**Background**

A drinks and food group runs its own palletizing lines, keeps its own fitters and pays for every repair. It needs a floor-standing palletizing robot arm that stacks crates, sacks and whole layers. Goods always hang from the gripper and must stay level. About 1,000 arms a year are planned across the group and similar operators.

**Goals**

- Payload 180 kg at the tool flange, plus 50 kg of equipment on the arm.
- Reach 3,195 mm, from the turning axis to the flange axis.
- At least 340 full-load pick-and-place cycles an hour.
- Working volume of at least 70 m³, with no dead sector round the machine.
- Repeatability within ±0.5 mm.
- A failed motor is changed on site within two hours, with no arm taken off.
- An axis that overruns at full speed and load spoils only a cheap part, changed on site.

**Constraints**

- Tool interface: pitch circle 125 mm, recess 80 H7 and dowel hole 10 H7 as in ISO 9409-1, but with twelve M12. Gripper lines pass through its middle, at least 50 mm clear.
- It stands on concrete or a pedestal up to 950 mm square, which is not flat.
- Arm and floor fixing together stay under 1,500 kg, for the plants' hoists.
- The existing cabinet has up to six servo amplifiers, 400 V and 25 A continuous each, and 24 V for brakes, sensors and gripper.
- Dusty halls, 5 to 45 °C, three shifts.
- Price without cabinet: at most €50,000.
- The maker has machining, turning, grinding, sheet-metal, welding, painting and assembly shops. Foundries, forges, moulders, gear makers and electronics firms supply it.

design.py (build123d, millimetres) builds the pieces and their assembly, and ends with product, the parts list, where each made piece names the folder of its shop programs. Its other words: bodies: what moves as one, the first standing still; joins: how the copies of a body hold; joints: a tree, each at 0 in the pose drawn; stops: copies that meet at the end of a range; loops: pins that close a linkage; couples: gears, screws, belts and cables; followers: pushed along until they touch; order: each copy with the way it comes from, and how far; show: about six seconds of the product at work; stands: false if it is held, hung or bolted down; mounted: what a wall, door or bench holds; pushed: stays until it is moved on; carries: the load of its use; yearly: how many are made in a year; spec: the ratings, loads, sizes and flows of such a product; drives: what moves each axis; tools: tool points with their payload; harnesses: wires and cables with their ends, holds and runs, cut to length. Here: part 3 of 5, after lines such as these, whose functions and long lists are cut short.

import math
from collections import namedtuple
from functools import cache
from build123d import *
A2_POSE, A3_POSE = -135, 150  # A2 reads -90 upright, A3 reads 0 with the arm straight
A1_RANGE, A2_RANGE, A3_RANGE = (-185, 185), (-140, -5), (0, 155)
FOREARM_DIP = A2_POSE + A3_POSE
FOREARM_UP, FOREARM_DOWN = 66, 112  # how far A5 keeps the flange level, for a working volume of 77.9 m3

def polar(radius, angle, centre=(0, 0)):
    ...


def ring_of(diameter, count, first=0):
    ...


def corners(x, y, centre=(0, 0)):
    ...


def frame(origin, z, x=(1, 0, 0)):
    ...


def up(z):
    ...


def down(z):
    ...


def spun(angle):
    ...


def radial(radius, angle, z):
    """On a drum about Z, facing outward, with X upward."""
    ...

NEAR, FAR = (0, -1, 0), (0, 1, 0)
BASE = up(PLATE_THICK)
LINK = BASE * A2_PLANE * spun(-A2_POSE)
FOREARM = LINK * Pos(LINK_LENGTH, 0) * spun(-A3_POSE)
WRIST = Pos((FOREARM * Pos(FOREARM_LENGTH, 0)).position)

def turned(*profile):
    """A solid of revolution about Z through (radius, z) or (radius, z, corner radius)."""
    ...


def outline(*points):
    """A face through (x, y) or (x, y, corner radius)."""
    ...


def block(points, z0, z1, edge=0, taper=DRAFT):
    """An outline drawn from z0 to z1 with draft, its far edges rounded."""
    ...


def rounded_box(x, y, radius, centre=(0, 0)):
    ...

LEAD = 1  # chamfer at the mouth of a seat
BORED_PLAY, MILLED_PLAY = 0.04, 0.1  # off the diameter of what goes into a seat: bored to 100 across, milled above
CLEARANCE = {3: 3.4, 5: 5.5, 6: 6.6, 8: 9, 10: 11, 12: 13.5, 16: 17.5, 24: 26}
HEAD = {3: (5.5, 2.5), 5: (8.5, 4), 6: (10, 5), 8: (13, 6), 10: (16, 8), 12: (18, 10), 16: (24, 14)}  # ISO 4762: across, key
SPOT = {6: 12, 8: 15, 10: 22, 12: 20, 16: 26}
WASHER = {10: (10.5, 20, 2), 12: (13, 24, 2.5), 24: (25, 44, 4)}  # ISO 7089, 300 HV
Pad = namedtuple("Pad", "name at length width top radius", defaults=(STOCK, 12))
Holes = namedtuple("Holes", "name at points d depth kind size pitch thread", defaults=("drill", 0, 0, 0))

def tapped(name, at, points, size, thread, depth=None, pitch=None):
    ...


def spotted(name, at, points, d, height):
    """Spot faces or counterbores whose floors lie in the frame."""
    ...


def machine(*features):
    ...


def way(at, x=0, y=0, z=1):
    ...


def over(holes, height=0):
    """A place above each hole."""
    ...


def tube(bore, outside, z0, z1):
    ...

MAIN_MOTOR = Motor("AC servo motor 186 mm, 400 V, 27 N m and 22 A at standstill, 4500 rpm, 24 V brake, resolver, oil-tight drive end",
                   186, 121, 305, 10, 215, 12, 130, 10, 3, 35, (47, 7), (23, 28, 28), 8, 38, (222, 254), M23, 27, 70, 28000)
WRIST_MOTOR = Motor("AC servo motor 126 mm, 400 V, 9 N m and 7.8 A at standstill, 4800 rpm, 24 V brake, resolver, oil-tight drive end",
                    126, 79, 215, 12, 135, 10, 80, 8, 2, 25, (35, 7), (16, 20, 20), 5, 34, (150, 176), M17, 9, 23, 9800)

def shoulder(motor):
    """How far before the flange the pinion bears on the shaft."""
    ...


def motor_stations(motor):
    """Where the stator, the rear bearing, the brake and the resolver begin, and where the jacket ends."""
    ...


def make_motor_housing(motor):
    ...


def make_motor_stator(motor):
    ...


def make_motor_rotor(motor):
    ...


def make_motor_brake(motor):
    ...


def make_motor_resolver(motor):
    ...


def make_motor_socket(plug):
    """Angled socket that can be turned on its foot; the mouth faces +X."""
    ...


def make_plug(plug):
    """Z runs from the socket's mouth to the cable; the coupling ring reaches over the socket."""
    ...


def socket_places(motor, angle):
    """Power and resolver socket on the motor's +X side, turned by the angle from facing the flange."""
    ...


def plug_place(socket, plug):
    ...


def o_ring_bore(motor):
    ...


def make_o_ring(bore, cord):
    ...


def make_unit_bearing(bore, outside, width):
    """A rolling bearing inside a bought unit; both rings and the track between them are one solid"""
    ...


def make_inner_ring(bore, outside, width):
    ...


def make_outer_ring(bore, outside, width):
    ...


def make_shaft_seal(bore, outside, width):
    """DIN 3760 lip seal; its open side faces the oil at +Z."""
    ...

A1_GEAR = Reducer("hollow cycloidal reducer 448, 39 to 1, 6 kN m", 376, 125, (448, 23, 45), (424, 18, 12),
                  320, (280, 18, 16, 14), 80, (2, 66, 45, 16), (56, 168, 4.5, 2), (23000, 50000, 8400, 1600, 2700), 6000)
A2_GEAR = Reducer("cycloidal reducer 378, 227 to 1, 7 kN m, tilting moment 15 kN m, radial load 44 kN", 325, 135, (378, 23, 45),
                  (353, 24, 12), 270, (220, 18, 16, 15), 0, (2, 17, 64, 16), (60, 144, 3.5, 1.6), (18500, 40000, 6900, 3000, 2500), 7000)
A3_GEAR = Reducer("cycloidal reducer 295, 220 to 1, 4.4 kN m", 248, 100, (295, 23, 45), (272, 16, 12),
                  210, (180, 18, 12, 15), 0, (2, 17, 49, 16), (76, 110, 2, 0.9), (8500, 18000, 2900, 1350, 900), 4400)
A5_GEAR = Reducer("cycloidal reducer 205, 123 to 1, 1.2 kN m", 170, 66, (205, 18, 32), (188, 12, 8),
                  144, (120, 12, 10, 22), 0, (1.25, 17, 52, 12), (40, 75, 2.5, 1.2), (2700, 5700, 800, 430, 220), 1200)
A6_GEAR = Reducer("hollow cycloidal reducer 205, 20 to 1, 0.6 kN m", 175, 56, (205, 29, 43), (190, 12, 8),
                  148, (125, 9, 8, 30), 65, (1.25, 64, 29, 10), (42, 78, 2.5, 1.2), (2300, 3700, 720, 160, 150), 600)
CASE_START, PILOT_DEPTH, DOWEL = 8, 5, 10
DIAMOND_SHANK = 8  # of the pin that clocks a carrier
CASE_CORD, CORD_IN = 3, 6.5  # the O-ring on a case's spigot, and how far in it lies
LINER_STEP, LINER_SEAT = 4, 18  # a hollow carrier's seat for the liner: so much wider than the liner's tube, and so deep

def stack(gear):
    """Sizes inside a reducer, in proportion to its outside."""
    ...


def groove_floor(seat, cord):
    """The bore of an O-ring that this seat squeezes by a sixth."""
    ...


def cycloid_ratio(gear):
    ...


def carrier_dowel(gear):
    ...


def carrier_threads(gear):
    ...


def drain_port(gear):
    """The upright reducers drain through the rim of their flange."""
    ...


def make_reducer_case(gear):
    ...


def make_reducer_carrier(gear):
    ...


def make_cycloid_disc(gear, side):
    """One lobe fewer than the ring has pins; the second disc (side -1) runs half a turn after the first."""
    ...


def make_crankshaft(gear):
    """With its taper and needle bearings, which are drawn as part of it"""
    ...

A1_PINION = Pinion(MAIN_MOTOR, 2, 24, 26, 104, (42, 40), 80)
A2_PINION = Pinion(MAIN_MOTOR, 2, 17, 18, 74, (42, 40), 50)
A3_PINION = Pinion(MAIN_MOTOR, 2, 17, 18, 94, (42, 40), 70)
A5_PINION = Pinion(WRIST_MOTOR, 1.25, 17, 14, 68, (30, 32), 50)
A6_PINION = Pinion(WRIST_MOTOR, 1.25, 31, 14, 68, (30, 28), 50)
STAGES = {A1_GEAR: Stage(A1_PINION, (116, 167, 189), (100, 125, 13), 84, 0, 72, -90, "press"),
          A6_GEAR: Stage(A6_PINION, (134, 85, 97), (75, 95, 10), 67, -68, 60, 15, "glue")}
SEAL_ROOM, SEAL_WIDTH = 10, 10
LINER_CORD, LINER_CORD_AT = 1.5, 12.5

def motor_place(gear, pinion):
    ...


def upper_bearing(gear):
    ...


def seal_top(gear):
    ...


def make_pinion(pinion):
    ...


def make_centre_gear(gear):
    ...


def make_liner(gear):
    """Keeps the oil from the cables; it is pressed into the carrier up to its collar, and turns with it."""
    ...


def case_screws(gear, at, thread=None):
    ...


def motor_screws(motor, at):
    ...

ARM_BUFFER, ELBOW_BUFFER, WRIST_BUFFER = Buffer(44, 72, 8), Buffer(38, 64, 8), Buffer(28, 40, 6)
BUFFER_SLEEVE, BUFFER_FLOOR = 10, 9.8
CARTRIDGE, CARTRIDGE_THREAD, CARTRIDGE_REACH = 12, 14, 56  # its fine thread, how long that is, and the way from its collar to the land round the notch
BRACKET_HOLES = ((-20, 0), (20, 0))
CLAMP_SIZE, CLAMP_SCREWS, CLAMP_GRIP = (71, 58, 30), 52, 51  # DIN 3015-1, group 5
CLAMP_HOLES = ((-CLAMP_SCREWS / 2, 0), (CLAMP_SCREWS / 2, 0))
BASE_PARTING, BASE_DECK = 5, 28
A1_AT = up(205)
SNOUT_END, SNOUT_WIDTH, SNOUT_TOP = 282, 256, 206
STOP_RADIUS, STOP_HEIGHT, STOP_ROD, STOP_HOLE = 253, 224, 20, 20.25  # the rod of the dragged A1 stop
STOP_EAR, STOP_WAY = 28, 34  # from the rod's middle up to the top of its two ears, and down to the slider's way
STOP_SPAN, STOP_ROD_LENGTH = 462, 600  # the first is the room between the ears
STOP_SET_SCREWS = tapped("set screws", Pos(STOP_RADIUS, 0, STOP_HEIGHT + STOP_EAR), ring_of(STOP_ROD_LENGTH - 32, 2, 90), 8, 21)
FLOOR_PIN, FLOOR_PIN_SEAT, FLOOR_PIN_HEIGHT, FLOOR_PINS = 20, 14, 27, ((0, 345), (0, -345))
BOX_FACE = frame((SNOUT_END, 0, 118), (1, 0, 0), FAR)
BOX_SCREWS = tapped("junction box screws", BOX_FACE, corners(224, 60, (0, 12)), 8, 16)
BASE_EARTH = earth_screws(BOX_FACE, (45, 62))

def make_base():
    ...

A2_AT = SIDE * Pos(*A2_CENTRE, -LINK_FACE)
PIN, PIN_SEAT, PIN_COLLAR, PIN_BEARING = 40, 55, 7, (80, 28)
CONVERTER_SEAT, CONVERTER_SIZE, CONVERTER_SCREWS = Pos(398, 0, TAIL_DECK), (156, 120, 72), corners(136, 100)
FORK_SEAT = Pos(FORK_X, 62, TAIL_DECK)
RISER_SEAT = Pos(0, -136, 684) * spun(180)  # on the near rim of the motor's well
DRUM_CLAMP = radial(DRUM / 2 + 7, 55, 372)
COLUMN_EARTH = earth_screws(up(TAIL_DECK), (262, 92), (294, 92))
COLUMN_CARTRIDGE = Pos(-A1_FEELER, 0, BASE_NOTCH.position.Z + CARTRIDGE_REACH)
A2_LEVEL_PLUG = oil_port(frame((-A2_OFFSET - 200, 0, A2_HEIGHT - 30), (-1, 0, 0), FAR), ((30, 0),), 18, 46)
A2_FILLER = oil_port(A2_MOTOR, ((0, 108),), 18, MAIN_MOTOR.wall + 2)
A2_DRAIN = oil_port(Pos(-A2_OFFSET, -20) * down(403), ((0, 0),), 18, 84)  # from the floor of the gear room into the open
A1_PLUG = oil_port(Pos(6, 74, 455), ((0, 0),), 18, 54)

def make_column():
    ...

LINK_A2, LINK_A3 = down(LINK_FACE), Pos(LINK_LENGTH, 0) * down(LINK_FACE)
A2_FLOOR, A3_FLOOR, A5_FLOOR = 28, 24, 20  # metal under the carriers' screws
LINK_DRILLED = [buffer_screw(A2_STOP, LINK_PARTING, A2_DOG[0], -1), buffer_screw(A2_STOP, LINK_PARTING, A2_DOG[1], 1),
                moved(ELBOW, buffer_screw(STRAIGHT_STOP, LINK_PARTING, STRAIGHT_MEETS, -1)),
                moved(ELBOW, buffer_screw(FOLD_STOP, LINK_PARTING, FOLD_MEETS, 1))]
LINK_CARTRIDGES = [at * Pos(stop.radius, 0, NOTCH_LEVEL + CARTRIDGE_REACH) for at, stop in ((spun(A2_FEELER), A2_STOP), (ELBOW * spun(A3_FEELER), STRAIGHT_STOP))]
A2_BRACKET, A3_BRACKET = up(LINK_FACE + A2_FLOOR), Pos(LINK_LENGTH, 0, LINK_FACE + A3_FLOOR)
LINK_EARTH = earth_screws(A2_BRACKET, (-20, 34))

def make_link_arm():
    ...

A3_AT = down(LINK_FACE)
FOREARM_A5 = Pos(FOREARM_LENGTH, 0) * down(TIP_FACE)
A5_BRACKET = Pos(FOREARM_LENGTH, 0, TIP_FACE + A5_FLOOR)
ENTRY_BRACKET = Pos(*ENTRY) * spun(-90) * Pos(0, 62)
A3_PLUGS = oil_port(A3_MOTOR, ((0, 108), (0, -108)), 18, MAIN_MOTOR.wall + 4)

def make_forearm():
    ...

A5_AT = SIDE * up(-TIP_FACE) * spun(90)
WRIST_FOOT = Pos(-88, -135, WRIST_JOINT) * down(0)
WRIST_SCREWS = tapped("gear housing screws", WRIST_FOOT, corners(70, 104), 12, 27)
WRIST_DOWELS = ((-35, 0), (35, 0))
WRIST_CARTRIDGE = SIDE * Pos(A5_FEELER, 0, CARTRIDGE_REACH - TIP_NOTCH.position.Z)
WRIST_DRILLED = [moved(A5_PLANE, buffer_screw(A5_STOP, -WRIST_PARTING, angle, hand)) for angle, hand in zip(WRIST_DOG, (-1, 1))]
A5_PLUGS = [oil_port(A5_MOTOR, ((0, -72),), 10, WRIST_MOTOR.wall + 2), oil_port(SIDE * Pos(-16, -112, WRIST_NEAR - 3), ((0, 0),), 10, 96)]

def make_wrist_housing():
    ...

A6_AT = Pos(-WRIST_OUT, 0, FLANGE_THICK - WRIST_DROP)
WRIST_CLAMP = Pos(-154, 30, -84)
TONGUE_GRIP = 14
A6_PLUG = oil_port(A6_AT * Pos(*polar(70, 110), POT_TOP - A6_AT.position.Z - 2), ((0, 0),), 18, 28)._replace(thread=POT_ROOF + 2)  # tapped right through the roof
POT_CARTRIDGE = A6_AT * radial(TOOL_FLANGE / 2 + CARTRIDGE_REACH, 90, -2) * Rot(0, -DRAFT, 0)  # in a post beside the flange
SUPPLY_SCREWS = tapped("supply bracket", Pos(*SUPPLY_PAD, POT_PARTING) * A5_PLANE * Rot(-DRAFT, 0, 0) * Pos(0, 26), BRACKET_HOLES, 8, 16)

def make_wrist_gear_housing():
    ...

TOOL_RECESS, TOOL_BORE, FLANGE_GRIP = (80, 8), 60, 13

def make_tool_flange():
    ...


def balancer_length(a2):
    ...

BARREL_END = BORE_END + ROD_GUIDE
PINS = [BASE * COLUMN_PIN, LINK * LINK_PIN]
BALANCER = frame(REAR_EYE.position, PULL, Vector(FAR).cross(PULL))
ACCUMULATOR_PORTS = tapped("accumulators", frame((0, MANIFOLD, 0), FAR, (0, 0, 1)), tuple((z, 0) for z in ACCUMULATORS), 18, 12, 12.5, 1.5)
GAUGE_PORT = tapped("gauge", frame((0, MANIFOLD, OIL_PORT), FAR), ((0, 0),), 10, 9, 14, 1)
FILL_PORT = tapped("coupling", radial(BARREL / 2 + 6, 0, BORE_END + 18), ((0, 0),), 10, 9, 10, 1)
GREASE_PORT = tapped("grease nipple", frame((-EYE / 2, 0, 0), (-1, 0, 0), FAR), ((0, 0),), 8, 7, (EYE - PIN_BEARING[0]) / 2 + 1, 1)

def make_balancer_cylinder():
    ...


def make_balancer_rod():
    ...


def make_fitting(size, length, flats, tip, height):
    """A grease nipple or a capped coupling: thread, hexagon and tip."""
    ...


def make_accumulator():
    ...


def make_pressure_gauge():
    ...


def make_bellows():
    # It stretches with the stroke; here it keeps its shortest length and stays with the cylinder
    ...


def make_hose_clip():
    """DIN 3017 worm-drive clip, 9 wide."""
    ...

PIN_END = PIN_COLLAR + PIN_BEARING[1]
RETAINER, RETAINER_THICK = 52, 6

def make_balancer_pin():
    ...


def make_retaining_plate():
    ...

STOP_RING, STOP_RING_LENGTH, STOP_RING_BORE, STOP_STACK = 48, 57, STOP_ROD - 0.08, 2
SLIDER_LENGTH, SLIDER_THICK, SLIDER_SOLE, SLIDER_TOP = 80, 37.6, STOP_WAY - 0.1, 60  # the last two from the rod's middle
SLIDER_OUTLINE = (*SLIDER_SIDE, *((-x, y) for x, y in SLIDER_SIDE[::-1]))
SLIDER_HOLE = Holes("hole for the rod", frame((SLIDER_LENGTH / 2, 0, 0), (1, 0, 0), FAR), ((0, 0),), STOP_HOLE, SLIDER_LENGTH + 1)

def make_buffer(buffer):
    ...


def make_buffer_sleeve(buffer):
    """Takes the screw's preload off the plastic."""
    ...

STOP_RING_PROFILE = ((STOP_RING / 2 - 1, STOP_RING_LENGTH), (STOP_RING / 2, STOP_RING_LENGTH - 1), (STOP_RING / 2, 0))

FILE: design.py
def make_stop_ring():
    with BuildPart() as ring:
        add(turned(*STOP_RING_PROFILE, (STOP_RING_BORE / 2, 0), (STOP_RING_BORE / 2, STOP_RING_LENGTH)))
    return ring.part


def make_stop_slider():
    """X runs along the rod and Y upward. The leaning flanks aim the lug's blow at the buffer and the sole, so the rod only guides."""
    with BuildPart() as slider:
        extrude(outline(*SLIDER_OUTLINE), SLIDER_THICK / 2, both=True)
        machine(SLIDER_HOLE)
    return slider.part


def make_stop_rod():
    with BuildPart() as rod:
        Cylinder(STOP_ROD / 2, STOP_ROD_LENGTH)
        chamfer(rod.edges().filter_by(GeomType.CIRCLE), LEAD)
    return rod.part


FEELER, FEELER_GAP = 5, 4  # a spring holds the feeler so far off the land, until the gauge is screwed on in place of the cap


def make_gauge_cartridge():
    """It is screwed in up to its collar with thread lock. The cap is drawn as part of it, and the feeler's spring is left out"""
    r, end = CARTRIDGE / 2, FEELER_GAP + 3 - CARTRIDGE_REACH
    with BuildPart() as cartridge:
        add(turned((FEELER / 2, end), (r - 1.5, end), (r - 0.7, end + 2), (r - 0.7, -CARTRIDGE_THREAD), (r, 0.7 - CARTRIDGE_THREAD), (r, 0),
                   (8, 0), (8, 14, 1), (0, 14), (0, 10), (FEELER / 2, 10)))
        add(make_nut(CARTRIDGE, 17, 5))
    return cartridge.part


def make_feeler():
    r, tip = FEELER / 2 - 0.01, FEELER_GAP - CARTRIDGE_REACH
    with BuildPart() as feeler:
        add(turned((0, tip), (0.3, tip), (r, tip + 3), (r, 10), (0, 10)))
    return feeler.part


# ---------------------------------------------------------------- sheet metal
def bend_radius(thick):
    return thick if thick < 6 else 1.5 * thick


def folded(thick, path, z0, z1):
    """A strip between z0 and z1 whose outside follows the path, which turns left."""
    normals = [(Vector(b) - Vector(a)).normalized().rotate(Axis.Z, 90) * thick for a, b in zip(path, path[1:])]
    shifts = [normals[0], *[a + b for a, b in zip(normals, normals[1:])], normals[-1]]
    inner = [(p[0] + s.X, p[1] + s.Y) for p, s in zip(path, shifts)]
    radius = bend_radius(thick)
    points = [path[0], *[(*p, radius + thick) for p in path[1:-1]], path[-1], inner[-1], *[(*p, radius) for p in inner[-2:0:-1]], inner[0]]
    return block(points, z0, z1, taper=0)


def pierced(at, points, d, thick):
    return Holes("cut", at, points, d, thick, "spot")


# A bracket's foot lies on Z = 0 with its screws on X. back: where the upright's outside is on Y; toe: where the foot ends;
# clamp: the height of the clamp's screws.
Bracket = namedtuple("Bracket", "back toe clamp top")
BRACKET_THICK, BRACKET_WIDTH = 8, 72
AXIS_BRACKET = Bracket(-37, 16, 125, 140)
ENTRY_ANGLE = Bracket(-33, 18, 32, 51)
RISER = Bracket(RISER_SEAT.position.Y + CLAMP_SIZE[1] / 2, 14, 66, 84)
FORK = Bracket(-33, 18, 30, 156)
FORK_GAP, FORK_TINE, FORK_ROOT = 18, 18, 50


def upright_of(bracket):
    return frame((0, bracket.back, bracket.clamp), NEAR)


@cache
def make_bracket(bracket):
    with BuildPart() as part:
        add(Plane.YZ * folded(BRACKET_THICK, ((bracket.back, bracket.top), (bracket.back, 0), (bracket.toe, 0)), -BRACKET_WIDTH / 2, BRACKET_WIDTH / 2))
        machine(pierced(up(BRACKET_THICK), BRACKET_HOLES, CLEARANCE[6], BRACKET_THICK), pierced(upright_of(bracket), CLAMP_HOLES, 6, BRACKET_THICK))
        if bracket is FORK:  # two tines guard the harness where it arches over the A1 motor
            with Locations(*[(k * (FORK_GAP + FORK_TINE), bracket.back, FORK_ROOT) for k in (-1, 0, 1)]):
                Box(FORK_GAP, 4 * BRACKET_THICK, bracket.top, align=(Align.CENTER, Align.CENTER, Align.MIN), mode=Mode.SUBTRACT)
    return part.part


# The supply bracket stands beside the A6 motor; its front flange holds the two air unions and the socket for the gripper,
# whose own lines go on from there through the hollow of A6.
SUPPLY_THICK, SUPPLY_X, SUPPLY_Y = 3, (-125, 35), (-18, 190)

SUPPLY_CORNER = ((-77, SUPPLY_Y[1]), (SUPPLY_X[1], 100), (SUPPLY_X[1], SUPPLY_Y[1]))
SUPPLY_FLANGE, SUPPLY_UNIONS, SUPPLY_SOCKET = 70, ((40, 60), (40, 95)), (40, 130)
SUPPLY_FRONT = frame((SUPPLY_X[0], 0, 0), (-1, 0, 0), (0, 0, 1))
UNION, UNION_TAIL, GRIPPER_SOCKET = 14, 22, 16  # their threads, and how far a union reaches behind its collar
SUPPLY_HOLES = [(SUPPLY_UNIONS, UNION + 0.5), ((SUPPLY_SOCKET,), GRIPPER_SOCKET + 0.5)]
SUPPLY_TIE, TIE_HOLE = (18, 82), 6
TIE_HOLES = tuple(polar(8, angle, SUPPLY_TIE) for angle in (90, 270))


def make_supply_bracket():
    (front, back), thick = SUPPLY_X, SUPPLY_THICK
    with BuildPart() as bracket:
        add(Plane.XZ * folded(thick, ((front, SUPPLY_FLANGE), (front, 0), (back, 0)), -SUPPLY_Y[1], -SUPPLY_Y[0]))
        extrude(outline(*SUPPLY_CORNER), thick, mode=Mode.SUBTRACT)
        machine(pierced(up(thick), BRACKET_HOLES, CLEARANCE[8], thick), pierced(up(thick), TIE_HOLES, TIE_HOLE, thick),
                *[pierced(SUPPLY_FRONT, points, d, thick) for points, d in SUPPLY_HOLES])
    return bracket.part


# The junction box has its origin on the base's face, under the middle of its floor. It is welded tight from a front wall, two bent
# halves and a rim, stands between the rear floor bolts, and is shut by a gland in front and the gasketed panel behind.
BOX_FLOOR = 56
BOX_AT = BASE * Pos(SNOUT_END, 0, BOX_FLOOR)
BOX_LENGTH, BOX_HEIGHT = 184, 268
BOX_WIDTH, RIM_WIDTH, RIM_LIP = 160, 196, 10
BOX_THICK, HOOD_THICK, RIM_THICK = 3, 1.5, 6
GASKET_GAP, PANEL_GASKET = 1.6, 2.2  # a washer on each screw sets the gap for a gasket
FRONT_WALL, BOX_RIM, PANEL = (frame((x, 0, 0), (1, 0, 0), FAR) for x in (BOX_THICK, BOX_LENGTH, BOX_LENGTH + GASKET_GAP + BOX_THICK))
BOX_MOUNTS, BOX_EARTH = (tuple((y, z + BOX_FACE.position.Z - BOX_FLOOR) for y, z in holes.points) for holes in (BOX_SCREWS, BASE_EARTH))
GLAND, GLAND_AT, GLAND_LENGTH, GLAND_NUT = 40, (0, 54), 40, (46, 5)
WALL_SIDE = ((BOX_WIDTH / 2, 0), (BOX_WIDTH / 2 + 44, 30, 6), (BOX_WIDTH / 2 + 44, 118, 6), (BOX_WIDTH / 2, 148), (BOX_WIDTH / 2, BOX_HEIGHT))
WALL_OUTLINE = (*WALL_SIDE, *((-y, *rest) for y, *rest in WALL_SIDE[::-1]))
WALL_HOLES = [(BOX_MOUNTS, CLEARANCE[8]), (BOX_EARTH, CLEARANCE[6]), ((GLAND_AT,), GLAND + 0.5)]
RIM_OUTLINE, GASKET_OUTLINE, RIM_WINDOW = (rounded_box(width - 2 * less, BOX_HEIGHT - 2 * less, 3, (0, BOX_HEIGHT / 2))
                                           for width, less in ((RIM_WIDTH, 0), (BOX_WIDTH, 0), (BOX_WIDTH, RIM_LIP)))
PANEL_SCREWS = tuple((side * (RIM_WIDTH + BOX_WIDTH) / 4, BOX_HEIGHT / 2 + 80 * (k - 1.5)) for side in (1, -1) for k in range(4))
MOTOR_SOCKET, DATA_SOCKET, EARTH_STUD = (0, 88), (-40, 190), (40, 190)
PANEL_UNIONS, PANEL_SOCKET, PANEL_VENT = ((-48, 50), (-48, 90)), (-48, 135), (50, 50)
MOTOR_CUTOUT, MOTOR_SOCKET_SCREWS = (35, 108, 3), corners(32, 130, MOTOR_SOCKET)  # heavy-duty connector, size 24 B
PANEL_HOLES = [(PANEL_SCREWS, CLEARANCE[6]), (MOTOR_SOCKET_SCREWS, CLEARANCE[5]), ((DATA_SOCKET,), 20.5), ((EARTH_STUD,), CLEARANCE[8]),
               (PANEL_UNIONS, UNION + 0.5), ((PANEL_SOCKET, PANEL_VENT), GRIPPER_SOCKET + 0.5)]
HOOD_PATH = ((BOX_WIDTH / 2, HOOD_THICK), (BOX_WIDTH / 2, BOX_HEIGHT), (-BOX_WIDTH / 2, BOX_HEIGHT))
HOOD_SPAN = (BOX_THICK, BOX_LENGTH - RIM_THICK)


def make_box_frame():
    with BuildPart() as wall:
        extrude(FRONT_WALL * outline(*WALL_OUTLINE), -BOX_THICK)
        machine(*[pierced(FRONT_WALL, points, d, BOX_THICK) for points, d in WALL_HOLES])
    return wall.part


def make_box_hood():
    """The roof and one side; turned over, it is the floor and the other side."""
    with BuildPart() as hood:
        add(Plane.YZ * folded(HOOD_THICK, HOOD_PATH, *HOOD_SPAN))
    return hood.part


def make_box_rim():
    with BuildPart() as rim:
        extrude(BOX_RIM * outline(*RIM_OUTLINE), -RIM_THICK)
        extrude(BOX_RIM * outline(*RIM_WINDOW), -RIM_THICK, mode=Mode.SUBTRACT)
        machine(pierced(BOX_RIM, PANEL_SCREWS, 6, RIM_THICK))
    return rim.part


def make_panel_gasket():
    """Closed-cell foam, squeezed by over a quarter."""
    with BuildPart() as gasket:
        extrude(outline(*GASKET_OUTLINE), PANEL_GASKET)
        extrude(outline(*RIM_WINDOW), PANEL_GASKET, mode=Mode.SUBTRACT)
    return gasket.part


def make_connector_panel():
    with BuildPart() as panel:
        extrude(PANEL * outline(*RIM_OUTLINE), -BOX_THICK)
        extrude(PANEL * outline(*rounded_box(*MOTOR_CUTOUT, MOTOR_SOCKET)), -BOX_THICK, mode=Mode.SUBTRACT)
        machine(*[pierced(PANEL, points, d, BOX_THICK) for points, d in PANEL_HOLES])
    return panel.part


def make_motor_connector():
    """Bulkhead housing, size 24 B, with its locking lever and contact insert."""
    with BuildPart() as socket:
        add(block(rounded_box(43, 140, 4), 0, 5, taper=0))
        add(block(rounded_box(41, 119, 6), 5, 28, 2, 0))
        add(block(rounded_box(30, 104, 3), 12, 28, taper=0), mode=Mode.SUBTRACT)
        add(block(rounded_box(8, 90, 3, (23, 0)), 10, 36, 2, 0))
        add(block(rounded_box(33, 106, 3), -16, 0, taper=0))
        machine(pierced(Pos(-MOTOR_SOCKET[0], -MOTOR_SOCKET[1], 5), MOTOR_SOCKET_SCREWS, CLEARANCE[5], 5))
    return socket.part


@cache
def make_panel_socket(thread, wall, length):
    """A round socket with room for its nut behind the wall."""
    r = thread / 2
    with BuildPart() as socket:
        add(turned((0, -wall - 7), (r, -wall - 7), (r, 0), (r + 3.5, 0), (r + 3.5, 4), (r, 4), (r, length, 1), (r - 2, length), (r - 2, length - 8), (0, length - 8)))
    return socket.part


@cache
def make_air_union():
    """Push-in bulkhead union for 6 mm hose."""
    r = UNION / 2
    with BuildPart() as union:
        add(turned((2, -UNION_TAIL), (5.5, -UNION_TAIL), (5.5, 4 - UNION_TAIL), (r, 4 - UNION_TAIL), (r, 8), (5.5, 8), (5.5, 12), (3, 12), (3, -4), (2, -4)))
        add(make_nut(UNION - 2, 17, 8))
    return union.part


def make_vent():
    """Its membrane lets out the air of a leaking union, and keeps water out."""
    r = GRIPPER_SOCKET / 2
    with BuildPart() as vent:
        add(turned((4, -10), (r, -10), (r, 0), (10, 0), (10, 8, 2), (0, 8), (0, 5), (4, 5)))
        machine(*[Holes("air", radial(10, angle, 3), ((0, 0),), 2.5, 7) for angle in (45, 135, 225, 315)])
    return vent.part


@cache
def make_nut(size, flats, height):
    with BuildPart() as nut:
        with BuildSketch():
            RegularPolygon(flats / 2, 6, major_radius=False)
            Circle(size / 2, mode=Mode.SUBTRACT)
        extrude(amount=height)
    return nut.part


def make_lock_nut():
    """ISO 7040 M5."""
    with BuildPart() as nut:
        add(make_nut(5, 8, 4.7))
        add(turned((2.5, 4.7), (3.75, 4.7), (3.2, 6.2), (2.5, 6.2)))
    return nut.part


STUD_LENGTH, EARTH_NUT, TOOTHED, LUGS = 50, (8, 13, 6.8), 0.8, 2  # the last two: how thick a toothed washer is, and the two lugs


def make_earth_stud():
    with BuildPart() as stud:
        add(tube(0, EARTH_NUT[0], -STUD_LENGTH, 0))
        chamfer(stud.edges().sort_by(Axis.Z)[0], 0.6)
    return stud.part


# ---------------------------------------------------------------- resolver converter box
# Cover, board and sockets are wired on the bench and changed as one; the memory board stays on the robot's plate.
CONVERTER_PLATE, CONVERTER_WALL, CONVERTER_ROOF = 3, 5, 10
BOARD_SIZE, BOARD_THICK, BOARD_HOLES, BOARD_HOLE = (124, 80), 1.6, corners(108, 70), 3.2
MEMORY_SIZE, MEMORY_HOLES, MEMORY_X = (30, 40), ((0, -15), (0, 15)), 36
STANDOFF, STANDOFF_THREAD = 8, 5
CONVERTER_AT = BASE * CONVERTER_SEAT
CONVERTER_FLOOR = CONVERTER_AT * up(CONVERTER_PLATE)
COVER_AT = CONVERTER_FLOOR * up(GASKET_GAP)
BOARD_POSTS = tapped("standoffs", down(CONVERTER_SIZE[2] - CONVERTER_ROOF), BOARD_HOLES, 3, STANDOFF_THREAD + 1, STANDOFF_THREAD + 2)
BOARD_AT = COVER_AT * BOARD_POSTS.at * up(STANDOFF)  # its parts hang down
MEMORY_AT = CONVERTER_FLOOR * Pos(MEMORY_X, 0, STANDOFF)
MEMORY_POSTS = tuple((MEMORY_X + x, y) for x, y in MEMORY_HOLES)
SERVICE_FACE = frame((0, 1.5 - CONVERTER_SIZE[1] / 2, 40), NEAR)
SERVICE_SOCKETS = ((-21, 0), (27, 0))
CABLE_FACE = frame((0, CONVERTER_SIZE[1] / 2 - 1.5, 0), FAR, (-1, 0, 0))
CABLE_SOCKETS = tuple((19 * (2.5 - k), 35 if k % 2 else 15) for k in range(6))  # on the far side, from the front
ANGLED_PLUG = (15, 20, 30)  # across, from the socket's mouth to the cable's axis, and down to the cable
COVER_GRIP, RIM_STOCK = 57, 3
GASKET_THICK, GASKET_WIDTH = 2, 3.8  # the gap squeezes it by a fifth
COVER_BELOW = [Pad("rim", down(0), CONVERTER_SIZE[0] + 8, CONVERTER_SIZE[1] + 8, RIM_STOCK)]
COVER_ABOVE = [spotted("screw heads", up(COVER_GRIP), CONVERTER_SCREWS, SPOT[6], CONVERTER_SIZE[2] - COVER_GRIP),
               Holes("screws", up(COVER_GRIP), CONVERTER_SCREWS, CLEARANCE[6], COVER_GRIP + 0.5, "spot")]
COVER_NEAR, COVER_FAR = ([spotted("socket faces", face, points, 25, 3), tapped("sockets", face, points, 16, 10, 13, 1.5)]
                         for face, points in ((SERVICE_FACE, SERVICE_SOCKETS), (CABLE_FACE, CABLE_SOCKETS)))


def cover_outside():
    return block(rounded_box(*CONVERTER_SIZE[:2], 10), -RIM_STOCK, CONVERTER_SIZE[2], 4, 1.2)


def cover_room():
    length, width, height = CONVERTER_SIZE
    x, y = length / 2 - CONVERTER_WALL, width / 2 - CONVERTER_WALL
    corner = ((x, y - 12, 5), (x - 12, y - 12, 6), (x - 12, y, 5))  # round the bosses of the screws
    room = tuple((i * u, j * v, r) for i, j in ((1, 1), (-1, 1), (-1, -1), (1, -1)) for u, v, r in corner[::i * j])
    return block(room, -RIM_STOCK - 1, height - CONVERTER_ROOF, 2, 1.5)


def make_converter_cover():
    with BuildPart() as cover:
        add(cover_outside())
        add(cover_room(), mode=Mode.SUBTRACT)
        machine(*COVER_BELOW, *COVER_ABOVE, *COVER_NEAR, *COVER_FAR, BOARD_POSTS)
    return cover.part


def make_cover_gasket():
    with BuildPart() as gasket:
        with BuildSketch():
            RectangleRounded(*CONVERTER_SIZE[:2], 10)
            offset(amount=-GASKET_WIDTH, mode=Mode.SUBTRACT)
        extrude(amount=GASKET_THICK)
    return gasket.part


def make_converter_plate():
    with BuildPart() as plate:
        with BuildSketch():
            RectangleRounded(*CONVERTER_SIZE[:2], 10)
            for points, d in ((CONVERTER_SCREWS, CLEARANCE[6]), (MEMORY_POSTS, 3)):
                with Locations(*points):
                    Circle(d / 2, mode=Mode.SUBTRACT)
        extrude(amount=CONVERTER_PLATE)
    return plate.part


CABLE_SOCKET = 14  # from the wall to its mouth


def make_cable_socket():
    """M12, screwed into the wall."""
    with BuildPart() as socket:
        add(turned((0, -9), (8, -9), (8, 0), (6, 4), (6, CABLE_SOCKET), (0, CABLE_SOCKET)))
        add(make_nut(8, 19, 4))
    return socket.part


def make_angled_plug():
    """M12; Z runs from the socket's mouth, and the cable leaves toward -Y."""
    d, out, drop = ANGLED_PLUG
    with BuildPart() as plug:
        add(turned((0, 0), (6, 0), (6, -7), (d / 2, -7), (d / 2, out + 7, 4), (0, out + 7)))
        add(up(out) * Rot(90, 0, 0) * turned((0, 0), (6, 0), (6, drop - 12), (4.5, drop), (0, drop)))
    return plug.part


@cache
def make_board(size, holes):
    with BuildPart() as board:
        with BuildSketch():
            Rectangle(*size)
            with Locations(*holes):
                Circle(BOARD_HOLE / 2, mode=Mode.SUBTRACT)
        extrude(amount=BOARD_THICK)
    return board.part


# ---------------------------------------------------------------- standard parts
@cache
def make_screw(size, length):
    """ISO 4762."""
    head, key = HEAD[size]
    with BuildPart() as screw:
        add(turned((0, -length), (size / 2 - 0.6, -length), (size / 2, 0.6 - length), (size / 2, 0), (head / 2, 0),
                   (head / 2, 0.9 * size), (0.44 * head, size), (0, size)))
        with BuildSketch(Plane.XY.offset(size)):
            RegularPolygon(key / 2, 6, major_radius=False)
        extrude(amount=-0.55 * size, mode=Mode.SUBTRACT)
    return screw.part


@cache
def make_set_screw(size, length):
    """ISO 4026."""
    r = size / 2
    with BuildPart() as screw:
        add(turned((0, -length), (r - 0.6, -length), (r, 0.6 - length), (r, 0), (0, 0)))
        with BuildSketch():
            RegularPolygon(r / 2, 6, major_radius=False)
        extrude(amount=-r, mode=Mode.SUBTRACT)
    return screw.part


def make_floor_bolt():
    """ISO 4017 M24x65."""
    with BuildPart() as bolt:
        add(make_nut(1, 36, 15))
        add(turned((0, -65), (11.4, -65), (12, -64.4), (12, 15), (0, 15)))
    return bolt.part


@cache
def make_ring(bore, outside, height):
    with BuildPart() as ring:
        add(tube(bore, outside, 0, height))
    return ring.part


DOWEL_LENGTH = 24
DIAMOND_HEAD, DIAMOND_HEIGHT, DIAMOND_LAND, DIAMOND_FLANK = 9.98, 12.7, 2.2, 30  # the flanks' angle to the line through both lands


def make_dowel():
    """ISO 2338 10x24."""
    with BuildPart() as dowel:
        add(tube(0, DOWEL, 0, DOWEL_LENGTH))
        chamfer(dowel.edges().filter_by(GeomType.CIRCLE), LEAD)
    return dowel.part


def make_diamond_dowel():
    """Its f7 head bears on two lands and is relieved along X, the carrier's radius: the spigot centres, and the pin only clocks.
    The head is shut in between the link's face and the floor of the carrier's hole."""
    tip = math.sqrt(DIAMOND_HEAD ** 2 - DIAMOND_LAND ** 2) / 2 + DIAMOND_LAND / 2 / math.tan(math.radians(DIAMOND_FLANK))
    r, side = DIAMOND_HEAD / 2, tip * math.tan(math.radians(DIAMOND_FLANK))
    with BuildPart() as dowel:
        add(turned((0, 0), (r, 0), (r, DIAMOND_HEIGHT - LEAD), (r - LEAD, DIAMOND_HEIGHT), (0, DIAMOND_HEIGHT)))
        extrude(outline((side, 0), (0, tip), (-side, 0), (0, -tip)), DIAMOND_HEIGHT, mode=Mode.INTERSECT)
        add(tube(0, DIAMOND_SHANK, -DOWEL_LENGTH / 2, 0))
        chamfer(dowel.edges().sort_by(Axis.Z)[0], LEAD)
    return dowel.part


def make_locating_pin(flattened):
    """Its screw draws it onto the floor of its hole. The flattened one locates along X only, so the two needn't be exactly spaced."""
    r = (FLOOR_PIN - BORED_PLAY) / 2
    with BuildPart() as pin:
        add(turned((4.5, -FLOOR_PIN_SEAT - 1.7), (7, -FLOOR_PIN_SEAT - 1.7), (9, -FLOOR_PIN_SEAT - 0.5), (r, 1 - FLOOR_PIN_SEAT),
                   (r, FLOOR_PIN_HEIGHT - 5), (8, FLOOR_PIN_HEIGHT), (4.5, FLOOR_PIN_HEIGHT)))
        if flattened:
            with BuildSketch():
                Circle(FLOOR_PIN)
                add(outline((13, 0), (0, 8.5), (-13, 0), (0, -8.5)), mode=Mode.SUBTRACT)
            extrude(amount=FLOOR_PIN_HEIGHT, mode=Mode.SUBTRACT)
    return pin.part


@cache
def make_oil_plug(size, length, collar, key):
    """DIN 908, with a seal let into its collar."""
    with BuildPart() as plug:
        add(turned((0, -length), (size / 2 - 1, -length), (size / 2, 1 - length), (size / 2, 0), (collar / 2, 0), (collar / 2, 4, 0.5), (0, 4)))
        with BuildSketch(Plane.XY.offset(4)):
            RegularPolygon(key / 2, 6, major_radius=False)
        extrude(amount=-key, mode=Mode.SUBTRACT)
    return plug.part


@cache
def make_clamp_half(bore):
    """DIN 3015-1, with its liner; its back lies on Z = 0 and the bundle runs along Y."""
    width, height, length = CLAMP_SIZE
    with BuildPart() as clamp:
        with BuildSketch(Plane.XZ):
            add(outline((-width / 2, 0, 2), (width / 2, 0, 2), (width / 2, height / 2), (-width / 2, height / 2)))
            with Locations((0, height / 2)):
                Circle(bore / 2, mode=Mode.SUBTRACT)
        extrude(amount=length / 2, both=True)
        machine(pierced(down(0), CLAMP_HOLES, 11, height - CLAMP_GRIP), pierced(down(0), CLAMP_HOLES, CLEARANCE[6], height / 2))
    return clamp.part


@cache
def make_standoff(thread):
    with BuildPart() as standoff:
        with BuildSketch():
            RegularPolygon(2.75, 6, major_radius=False)
        extrude(amount=STANDOFF)
        add(tube(0, 3, -thread, 0))
        add(tube(0, 3, STANDOFF - 6, STANDOFF), mode=Mode.SUBTRACT)
    return standoff.part


def make_gland():
    """The thread points to -Z. It grips a sleeve that is potted round the cores, and is drawn as part of it"""
    r, bore = GLAND / 2, MAIN_CONDUIT / 2
    with BuildPart() as gland:
        add(turned((bore + 4, -10), (r, -10), (r, 14), (r + 2.5, 14), (r + 2.5, GLAND_LENGTH, 6), (bore, GLAND_LENGTH), (bore, 10), (bore + 4, 10)))
        add(make_nut(GLAND - 2, GLAND + 5, 6))
    return gland.part


# ---------------------------------------------------------------- the five drives, placed
def meshed(teeth, angle, direction, other):
    """The angle of a wheel of other teeth that lies in this direction from a wheel of teeth at angle."""
    return direction + 180 - (180 - teeth * (direction - angle)) / other


class Drive:
    """A motor and its reducer between the link that holds the case and the link that holds the carrier."""

    def __init__(self, name, gear, pinion, case, carrier, bodies, sign, socket_angle, span, speed):
        self.name, self.gear, self.pinion, self.case, self.carrier = name, gear, pinion, case, carrier
        self.case_body, self.carrier_body = bodies
        self.sign, self.span, self.speed = sign, span, speed  # sign: 1 if the carrier is on the link that moves
        x = way(case.inverse() * carrier, 1, 0, 0)
        turn, (_, sun, planet, _), s = math.degrees(math.atan2(x[1], x[0])), gear.gears, stack(gear)
        crank = -gear.pins[0] * turn
        angle = turn + meshed(planet, crank, 180, sun)
        self.cranks = [carrier * Pos(*p) * spun(crank) for p in ring_of(2 * s.crank, 3)]
        self.discs = [carrier * Pos(*polar(side * gear.pins[3], crank), z) for side, z in ((1, s.discs_from + 0.5), (-1, s.discs_from + s.disc + 1.5))]
        self.main_bearings = [case * up(s.discs_from - s.bearing), case * up(s.discs_to)]
        self.seal, self.case_o_ring = case * up(CASE_START + 1), case * up(gear.flange[2] + CORD_IN)
        self.motor, self.ratio = case * motor_place(gear, pinion), cycloid_ratio(gear)
        if gear.bore:
            stage = STAGES[gear]
            self.centre_gear, self.liner_seal = case * spun(angle), case * down(seal_top(gear))
            self.gear_bearings = [carrier * up(gear.length - stage.bearing[2]), case * up(upper_bearing(gear))]
            angle = meshed(stage.wheel[0], angle, stage.angle, pinion.teeth) - stage.angle - stage.facing
            self.ratio *= -stage.wheel[0] / pinion.teeth
        motor = pinion.motor
        self.rotor = self.motor * spun(angle)
        self.pinion_at, self.pinion_screw = self.rotor * down(-shoulder(motor)), self.rotor * down(-pinion.nose)
        self.motor_bearings = [self.motor * up(4), self.motor * up(motor_stations(motor)[1])]
        self.o_ring, self.motor_seal = self.motor * up(-motor.spigot_length / 2), self.motor * down(motor.seal[1] - motor.spigot_length)
        self.sockets = [self.motor * place for place in socket_places(motor, socket_angle)]
        self.plugs = [plug_place(socket, motor.plug) for socket in self.sockets]
        self.motor_washers = over(motor_screws(motor, self.motor), motor.flange)
        self.motor_screws = [at * up(WASHER[motor.screw][2]) for at in self.motor_washers]
        self.case_screws = over(case_screws(gear, case), gear.flange[2] - gear.flange[1])
        (u, v), = carrier_dowel(gear)
        self.dowel = carrier * down(0) * Pos(u, v) * spun(math.degrees(math.atan2(v, u))) * down(0)

    def carrier_screws(self, wall):
        return over(carrier_threads(self.gear)._replace(at=self.carrier * down(-wall)))


def make_main_bearing(gear):
    return make_unit_bearing(gear.carrier + 0.02, stack(gear).seat, stack(gear).bearing)


def make_case_o_ring(gear):
    return make_o_ring(groove_floor(gear.d, CASE_CORD), CASE_CORD)


def make_liner_o_ring(gear):
    return make_o_ring(groove_floor(gear.bore + LINER_STEP, LINER_CORD), LINER_CORD)


def make_liner_seal(gear):
    """Its rubber outside is 0.3 over the seat."""
    return make_shaft_seal(gear.bore, gear.bore + 2 * SEAL_ROOM + 0.3, SEAL_WIDTH)


def make_output_seal(gear):
    return make_shaft_seal(gear.carrier, stack(gear).seat, stack(gear).seal)


A1 = Drive("A1", A1_GEAR, A1_PINION, BASE * A1_AT, BASE * A1_AT, ("column", "base"), -1, 12, A1_RANGE, 137)
A2 = Drive("A2", A2_GEAR, A2_PINION, BASE * A2_AT, LINK * LINK_A2, ("column", "link arm"), 1, -40, [a - A2_POSE for a in A2_RANGE], 111)
A3 = Drive("A3", A3_GEAR, A3_PINION, FOREARM * A3_AT, LINK * LINK_A3, ("forearm", "link arm"), -1, 90, [a - A3_POSE for a in A3_RANGE], 119)
A5 = Drive("A5", A5_GEAR, A5_PINION, WRIST * A5_AT, FOREARM * FOREARM_A5, ("wrist", "forearm"), -1, 90,
           (FOREARM_DIP - FOREARM_DOWN, FOREARM_DIP + FOREARM_UP), 225)
A6 = Drive("A6", A6_GEAR, A6_PINION, WRIST * A6_AT, WRIST * A6_AT, ("wrist", "flange"), 1, 0, (-350, 350), 321)
DRIVES, MAIN_DRIVES, WRIST_DRIVES = (A1, A2, A3, A5, A6), (A1, A2, A3), (A5, A6)

# The harness is gripped on both sides of A1, A2, A3 and A5. It twists along A1, and leaves the other three along their axes in a loop.
FORK_AT = BASE * FORK_SEAT
AXIS_BRACKETS = [LINK * A2_BRACKET, LINK * A3_BRACKET, FOREARM * A5_BRACKET]
BRACKETS = [FORK_AT, *AXIS_BRACKETS, FOREARM * ENTRY_BRACKET, BASE * RISER_SEAT]
ON_AXIS = upright_of(AXIS_BRACKET) * down(-BRACKET_THICK)
MAIN_CLAMPS = [BRACKETS[5] * upright_of(RISER), FORK_AT * upright_of(FORK)]
SHOULDER_CLAMPS = [BASE * DRUM_CLAMP, AXIS_BRACKETS[0] * ON_AXIS]
ARM_CLAMPS = [AXIS_BRACKETS[1] * ON_AXIS, BRACKETS[4] * upright_of(ENTRY_ANGLE)]
WRIST_CLAMPS = [AXIS_BRACKETS[2] * ON_AXIS, WRIST * WRIST_CLAMP]
CLAMPS, CLAMP_HALVES = MAIN_CLAMPS + SHOULDER_CLAMPS + ARM_CLAMPS + WRIST_CLAMPS, (up(0), down(CLAMP_SIZE[1]))
MAIN_CONDUIT, SHOULDER_CONDUIT, ARM_CONDUIT, WRIST_CONDUIT = 22.5, 21.5, 20.5, 17  # the clamps' bores, a little under the bundles
BUFFERS, ELBOW_BUFFERS = ([LINK * holes.at for holes in pair] for pair in (LINK_DRILLED[:2], LINK_DRILLED[2:]))
WRIST_BUFFERS = [WRIST * holes.at for holes in WRIST_DRILLED]
CARTRIDGES = [BASE * COLUMN_CARTRIDGE, *[LINK * at for at in LINK_CARTRIDGES], WRIST * WRIST_CARTRIDGE, WRIST * POT_CARTRIDGE]
LARGE_PLUGS = [BASE * A1_PLUG.at, *[BASE * over(port)[0] for port in (A2_FILLER, A2_DRAIN, A2_LEVEL_PLUG)],
               *[FOREARM * at for at in over(A3_PLUGS)], WRIST * A6_PLUG.at]
SMALL_PLUGS = [A1.case * drain_port(A1_GEAR).at, *[WRIST * over(port)[0] for port in A5_PLUGS], A6.case * drain_port(A6_GEAR).at]
ROD_AT = BALANCER * up(balancer_length(A2_POSE))
STOP_AT = BASE * frame((STOP_RADIUS, 0, STOP_HEIGHT), NEAR)
STOP_RINGS = [STOP_AT * ear * up(k * STOP_RING_LENGTH) for k in range(STOP_STACK)[::-1] for ear in (up(-STOP_SPAN / 2), down(STOP_SPAN / 2))]
CABLE_PORTS = [COVER_AT * CABLE_FACE * Pos(*p) for p in CABLE_SOCKETS]
WALL_AT, PANEL_AT = BOX_AT * FRONT_WALL, BOX_AT * PANEL
BOX_GLAND = WALL_AT * Pos(*GLAND_AT) * down(-BOX_THICK)
SUPPLY_AT = WRIST * SUPPLY_SCREWS.at * up(SUPPLY_THICK) * Rot(0, 180, 0)
UNIONS = [*[PANEL_AT * Pos(*p) for p in PANEL_UNIONS], *[SUPPLY_AT * SUPPLY_FRONT * Pos(*p) for p in SUPPLY_UNIONS]]
GRIPPER_SOCKETS, VENT_AT = [PANEL_AT * Pos(*PANEL_SOCKET), SUPPLY_AT * SUPPLY_FRONT * Pos(*SUPPLY_SOCKET)], PANEL_AT * Pos(*PANEL_VENT)
# The earth stud is locked to the panel by a nut and a toothed washer on each side; a second nut on each end takes the lugs.
STUD_SIDES = [PANEL_AT * Pos(*EARTH_STUD) * side for side in (up(0), down(-BOX_THICK))]
LUG_SEAT = STUD_SIDES[1] * up(TOOTHED + EARTH_NUT[2])
STUD_WASHERS = [*STUD_SIDES, STUD_SIDES[0] * up(TOOTHED + EARTH_NUT[2]), LUG_SEAT * up(LUGS)]
EARTH_POINTS = [WALL_AT * Pos(*BOX_EARTH[0]), *[BASE * at for at in over(COLUMN_EARTH)], LINK * over(LINK_EARTH)[0]]  # masked from the paint

if __name__ == "__main__":
    assembly = Compound(children=[
        BASE * make_base(),  # Base-1
        BASE * make_column(),  # Column-1
        LINK * make_link_arm(),  # Link arm-1
        FOREARM * make_forearm(),  # Forearm-1
        WRIST * make_wrist_housing(),  # Wrist housing-1
        WRIST * make_wrist_gear_housing(),  # Wrist gear housing-1
        A6.carrier * make_tool_flange(),  # Tool flange-1
        A1.case * make_reducer_case(A1_GEAR),  # A1 reducer case-1
        A1.carrier * make_reducer_carrier(A1_GEAR),  # A1 reducer carrier-1
        A1.discs[0] * make_cycloid_disc(A1_GEAR, 1),  # A1 first cycloid disc-1
        A1.discs[1] * make_cycloid_disc(A1_GEAR, -1),  # A1 second cycloid disc-1
        *[at * make_crankshaft(A1_GEAR) for at in A1.cranks],  # A1 crankshaft
        *[at * make_main_bearing(A1_GEAR) for at in A1.main_bearings],  # A1 main bearing
        A1.seal * make_output_seal(A1_GEAR),  # A1 output seal-1
        A1.case_o_ring * make_case_o_ring(A1_GEAR),  # A1 case O-ring-1
        *[at * make_screw(12, 50) for at in A1.case_screws],  # A1 case screw
        *[at * make_screw(16, 50) for at in A1.carrier_screws(BASE_DECK)],  # A1 carrier screw
        A1.centre_gear * make_centre_gear(A1_GEAR),  # A1 centre gear-1
        *[at * make_inner_ring(*STAGES[A1_GEAR].bearing) for at in A1.gear_bearings],  # A1 gear bearing inner ring
        *[at * make_outer_ring(*STAGES[A1_GEAR].bearing) for at in A1.gear_bearings],  # A1 gear bearing outer ring
        A1.carrier * make_liner(A1_GEAR),  # A1 liner-1
        A1.carrier * up(LINER_CORD_AT) * make_liner_o_ring(A1_GEAR),  # A1 liner O-ring-1
        A1.liner_seal * make_liner_seal(A1_GEAR),  # A1 liner seal-1
        A2.case * make_reducer_case(A2_GEAR),  # A2 reducer case-1
        A2.carrier * make_reducer_carrier(A2_GEAR),  # A2 reducer carrier-1
        A2.discs[0] * make_cycloid_disc(A2_GEAR, 1),  # A2 first cycloid disc-1
        A2.discs[1] * make_cycloid_disc(A2_GEAR, -1),  # A2 second cycloid disc-1
        *[at * make_crankshaft(A2_GEAR) for at in A2.cranks],  # A2 crankshaft
        *[at * make_main_bearing(A2_GEAR) for at in A2.main_bearings],  # A2 main bearing
        A2.seal * make_output_seal(A2_GEAR),  # A2 output seal-1
        A2.case_o_ring * make_case_o_ring(A2_GEAR),  # A2 case O-ring-1
        *[at * make_screw(12, 45) for at in A2.case_screws],  # A2 case screw

        *[at * make_screw(16, 50) for at in A2.carrier_screws(A2_FLOOR)],  # A2 carrier screw
        A3.case * make_reducer_case(A3_GEAR),  # A3 reducer case-1
        A3.carrier * make_reducer_carrier(A3_GEAR),  # A3 reducer carrier-1
        A3.discs[0] * make_cycloid_disc(A3_GEAR, 1),  # A3 first cycloid disc-1
        A3.discs[1] * make_cycloid_disc(A3_GEAR, -1),  # A3 second cycloid disc-1
        *[at * make_crankshaft(A3_GEAR) for at in A3.cranks],  # A3 crankshaft
        *[at * make_main_bearing(A3_GEAR) for at in A3.main_bearings],  # A3 main bearing
        A3.seal * make_output_seal(A3_GEAR),  # A3 output seal-1
        A3.case_o_ring * make_case_o_ring(A3_GEAR),  # A3 case O-ring-1
        *[at * make_screw(12, 45) for at in A3.case_screws],  # A3 case screw
        *[at * make_screw(12, 40) for at in A3.carrier_screws(A3_FLOOR)],  # A3 carrier screw
        A5.case * make_reducer_case(A5_GEAR),  # A5 reducer case-1
        A5.carrier * make_reducer_carrier(A5_GEAR),  # A5 reducer carrier-1
        A5.discs[0] * make_cycloid_disc(A5_GEAR, 1),  # A5 first cycloid disc-1
        A5.discs[1] * make_cycloid_disc(A5_GEAR, -1),  # A5 second cycloid disc-1
        *[at * make_crankshaft(A5_GEAR) for at in A5.cranks],  # A5 crankshaft
        *[at * make_main_bearing(A5_GEAR) for at in A5.main_bearings],  # A5 main bearing
        A5.seal * make_output_seal(A5_GEAR),  # A5 output seal-1
        A5.case_o_ring * make_case_o_ring(A5_GEAR),  # A5 case O-ring-1
        *[at * make_screw(8, 30) for at in A5.case_screws],  # A5 case screw
        *[at * make_ring(*WASHER[10]) for at in A5.carrier_screws(A5_FLOOR)],  # A5 carrier washer
        *[at * make_screw(10, 35) for at in A5.carrier_screws(A5_FLOOR + WASHER[10][2])],  # A5 carrier screw
        A6.case * make_reducer_case(A6_GEAR),  # A6 reducer case-1
        A6.carrier * make_reducer_carrier(A6_GEAR),  # A6 reducer carrier-1
        A6.discs[0] * make_cycloid_disc(A6_GEAR, 1),  # A6 first cycloid disc-1
        A6.discs[1] * make_cycloid_disc(A6_GEAR, -1),  # A6 second cycloid disc-1
        *[at * make_crankshaft(A6_GEAR) for at in A6.cranks],  # A6 crankshaft
        *[at * make_main_bearing(A6_GEAR) for at in A6.main_bearings],  # A6 main bearing
        A6.seal * make_output_seal(A6_GEAR),  # A6 output seal-1
        A6.case_o_ring * make_case_o_ring(A6_GEAR),  # A6 case O-ring-1
        *[at * make_screw(8, 30) for at in A6.case_screws],  # A6 case screw
        *[at * make_screw(8, 25) for at in A6.carrier_screws(FLANGE_GRIP)],  # A6 carrier screw
        A6.centre_gear * make_centre_gear(A6_GEAR),  # A6 centre gear-1
        *[at * make_inner_ring(*STAGES[A6_GEAR].bearing) for at in A6.gear_bearings],  # A6 gear bearing inner ring
        *[at * make_outer_ring(*STAGES[A6_GEAR].bearing) for at in A6.gear_bearings],  # A6 gear bearing outer ring
        A6.carrier * make_liner(A6_GEAR),  # A6 liner-1
        A6.carrier * up(LINER_CORD_AT) * make_liner_o_ring(A6_GEAR),  # A6 liner O-ring-1
        A6.liner_seal * make_liner_seal(A6_GEAR),  # A6 liner seal-1
        *[d.motor * make_motor_housing(MAIN_MOTOR) for d in MAIN_DRIVES],  # Main motor housing
        *[d.motor * make_motor_stator(MAIN_MOTOR) for d in MAIN_DRIVES],  # Main motor stator
        *[d.rotor * make_motor_rotor(MAIN_MOTOR) for d in MAIN_DRIVES],  # Main motor rotor
        *[d.motor * make_motor_brake(MAIN_MOTOR) for d in MAIN_DRIVES],  # Main motor brake
        *[d.motor * make_motor_resolver(MAIN_MOTOR) for d in MAIN_DRIVES],  # Main motor resolver
        *[at * make_unit_bearing(MAIN_MOTOR.shaft, 2 * MAIN_MOTOR.shaft, 14) for d in MAIN_DRIVES for at in d.motor_bearings],  # Main motor bearing
        *[d.motor_seal * make_shaft_seal(MAIN_MOTOR.shaft, *MAIN_MOTOR.seal) for d in MAIN_DRIVES],  # Main motor shaft seal
        *[at * make_motor_socket(MAIN_MOTOR.plug) for d in MAIN_DRIVES for at in d.sockets],  # Main motor socket
        *[d.o_ring * make_o_ring(o_ring_bore(MAIN_MOTOR), MAIN_MOTOR.cord) for d in MAIN_DRIVES],  # Main motor O-ring
        *[d.plugs[0] * make_plug(MAIN_MOTOR.plug) for d in MAIN_DRIVES],  # Main power plug
        *[d.plugs[1] * make_plug(MAIN_MOTOR.plug) for d in MAIN_DRIVES],  # Main resolver plug
        *[d.motor * make_motor_housing(WRIST_MOTOR) for d in WRIST_DRIVES],  # Wrist motor housing
        *[d.motor * make_motor_stator(WRIST_MOTOR) for d in WRIST_DRIVES],  # Wrist motor stator
        *[d.rotor * make_motor_rotor(WRIST_MOTOR) for d in WRIST_DRIVES],  # Wrist motor rotor
        *[d.motor * make_motor_brake(WRIST_MOTOR) for d in WRIST_DRIVES],  # Wrist motor brake
        *[d.motor * make_motor_resolver(WRIST_MOTOR) for d in WRIST_DRIVES],  # Wrist motor resolver
        *[at * make_unit_bearing(WRIST_MOTOR.shaft, 2 * WRIST_MOTOR.shaft, 14) for d in WRIST_DRIVES for at in d.motor_bearings],  # Wrist motor bearing
        *[d.motor_seal * make_shaft_seal(WRIST_MOTOR.shaft, *WRIST_MOTOR.seal) for d in WRIST_DRIVES],  # Wrist motor shaft seal
        *[at * make_motor_socket(WRIST_MOTOR.plug) for d in WRIST_DRIVES for at in d.sockets],  # Wrist motor socket
        *[d.o_ring * make_o_ring(o_ring_bore(WRIST_MOTOR), WRIST_MOTOR.cord) for d in WRIST_DRIVES],  # Wrist motor O-ring
        *[d.plugs[0] * make_plug(WRIST_MOTOR.plug) for d in WRIST_DRIVES],  # Wrist power plug
        *[d.plugs[1] * make_plug(WRIST_MOTOR.plug) for d in WRIST_DRIVES],  # Wrist resolver plug
        A1.pinion_at * make_pinion(A1_PINION),  # A1 pinion-1
        A2.pinion_at * make_pinion(A2_PINION),  # A2 pinion-1
        A3.pinion_at * make_pinion(A3_PINION),  # A3 pinion-1
        A5.pinion_at * make_pinion(A5_PINION),  # A5 pinion-1
        A6.pinion_at * make_pinion(A6_PINION),  # A6 pinion-1
        A1.pinion_screw * make_screw(8, A1_PINION.screw),  # A1 pinion screw-1
        A2.pinion_screw * make_screw(8, A2_PINION.screw),  # A2 pinion screw-1
        A3.pinion_screw * make_screw(8, A3_PINION.screw),  # A3 pinion screw-1
        *[d.pinion_screw * make_screw(5, d.pinion.screw) for d in WRIST_DRIVES],  # Wrist pinion screw
        *[at * make_ring(*WASHER[12]) for d in MAIN_DRIVES for at in d.motor_washers],  # Main motor washer
        *[at * make_ring(*WASHER[10]) for d in WRIST_DRIVES for at in d.motor_washers],  # Wrist motor washer
        *[at * make_screw(12, 30) for at in A1.motor_screws + A2.motor_screws],  # Column motor screw
        *[at * make_screw(12, 35) for at in A3.motor_screws],  # Elbow motor screw
        *[at * make_screw(10, 35) for at in A5.motor_screws + A6.motor_screws],  # Wrist motor screw
        *[d.dowel * make_diamond_dowel() for d in DRIVES],  # Carrier dowel
        *[WRIST * WRIST_FOOT * Pos(*p, -DOWEL_LENGTH / 2) * make_dowel() for p in WRIST_DOWELS],  # Wrist dowel
        *[WRIST * at * make_ring(*WASHER[12]) for at in over(WRIST_SCREWS, TONGUE_GRIP)],  # Wrist washer
        *[WRIST * at * make_screw(12, 40) for at in over(WRIST_SCREWS, TONGUE_GRIP + WASHER[12][2])],  # Wrist screw
        *[at * make_oil_plug(18, 12, 23, 8) for at in LARGE_PLUGS],  # Oil plug
        *[at * make_oil_plug(10, 8, 14, 5) for at in SMALL_PLUGS],  # Small oil plug
        *[at * make_gauge_cartridge() for at in CARTRIDGES],  # Gauge cartridge
        *[at * make_feeler() for at in CARTRIDGES],  # Gauge feeler
        BALANCER * make_balancer_cylinder(),  # Balancer cylinder-1
        ROD_AT * make_balancer_rod(),  # Balancer rod-1
        *[BALANCER * at * make_accumulator() for at in over(ACCUMULATOR_PORTS)],  # Accumulator
        BALANCER * GAUGE_PORT.at * make_pressure_gauge(),  # Pressure gauge-1
        BALANCER * up(BARREL_END) * make_bellows(),  # Bellows-1
        BALANCER * up(BARREL_END - 11) * spun(180) * make_hose_clip(),  # Bellows clip-1
        BALANCER * FILL_PORT.at * make_fitting(10, 8, 17, 16, 36),  # Filling coupling-1
        *[at * GREASE_PORT.at * make_fitting(8, 5.5, 9, 6.5, 12) for at in (BALANCER, ROD_AT)],  # Grease nipple
        *[at * up(PIN_COLLAR) * make_inner_ring(PIN, *PIN_BEARING) for at in PINS],  # Eye bearing inner ring
        *[at * up(PIN_COLLAR) * make_outer_ring(PIN, *PIN_BEARING) for at in PINS],  # Eye bearing outer ring
        *[at * make_balancer_pin() for at in PINS],  # Balancer pin
        *[at * up(PIN_END) * make_retaining_plate() for at in PINS],  # Retaining plate
        *[at * up(PIN_END + RETAINER_THICK) * make_screw(12, 25) for at in PINS],  # Retaining screw
        *[at * make_buffer(ARM_BUFFER) for at in BUFFERS],  # Buffer
        *[at * make_buffer_sleeve(ARM_BUFFER) for at in BUFFERS],  # Buffer sleeve
        *[at * up(BUFFER_SLEEVE) * make_screw(8, 25) for at in BUFFERS],  # Buffer screw
        *[at * make_buffer(ELBOW_BUFFER) for at in ELBOW_BUFFERS],  # Elbow buffer
        *[at * make_buffer_sleeve(ELBOW_BUFFER) for at in ELBOW_BUFFERS],  # Elbow buffer sleeve
        *[at * up(BUFFER_SLEEVE) * make_screw(8, 25) for at in ELBOW_BUFFERS],  # Elbow buffer screw
        *[at * make_buffer(WRIST_BUFFER) for at in WRIST_BUFFERS],  # Wrist buffer
        *[at * make_buffer_sleeve(WRIST_BUFFER) for at in WRIST_BUFFERS],  # Wrist buffer sleeve
        *[at * up(BUFFER_SLEEVE) * make_screw(6, 25) for at in WRIST_BUFFERS],  # Wrist buffer screw
        STOP_AT * Rot(0, 90, 0) * make_stop_slider(),  # Stop slider-1
        STOP_AT * make_stop_rod(),  # Stop rod-1
        *[BASE * at * make_set_screw(8, 10) for at in over(STOP_SET_SCREWS, STOP_ROD / 2 + 10 - STOP_EAR)],  # Stop set screw
        *[at * make_stop_ring() for at in STOP_RINGS],  # Stop buffer
        BOX_AT * make_box_frame(),  # Junction box frame-1
        *[BOX_AT * at * make_box_hood() for at in (up(0), down(BOX_HEIGHT))],  # Junction box hood
        BOX_AT * make_box_rim(),  # Junction box rim-1
        BOX_AT * BOX_RIM * make_panel_gasket(),  # Panel gasket-1
        BOX_AT * make_connector_panel(),  # Connector panel-1
        *[BASE * at * make_screw(8, 16) for at in over(BOX_SCREWS, BOX_THICK)],  # Box screw
        *[BOX_AT * BOX_RIM * Pos(*p) * make_ring(6.4, 12, GASKET_GAP) for p in PANEL_SCREWS],  # Panel spacer
        *[PANEL_AT * Pos(*p) * make_screw(6, 12) for p in PANEL_SCREWS],  # Panel screw
        BOX_GLAND * make_gland(),  # Cable gland-1
        WALL_AT * Pos(*GLAND_AT) * make_nut(GLAND, *GLAND_NUT),  # Gland nut-1
        PANEL_AT * Pos(*MOTOR_SOCKET) * make_motor_connector(),  # Motor connector-1
        *[PANEL_AT * Pos(*p, 5) * make_screw(5, 16) for p in MOTOR_SOCKET_SCREWS],  # Connector screw
        *[PANEL_AT * Pos(*p) * down(-BOX_THICK) * make_lock_nut() for p in MOTOR_SOCKET_SCREWS],  # Connector nut
        PANEL_AT * Pos(*DATA_SOCKET) * make_panel_socket(20, BOX_THICK, 26),  # Data connector-1
        PANEL_AT * Pos(*DATA_SOCKET) * down(-BOX_THICK) * make_nut(20, 24, 4),  # Data connector nut-1
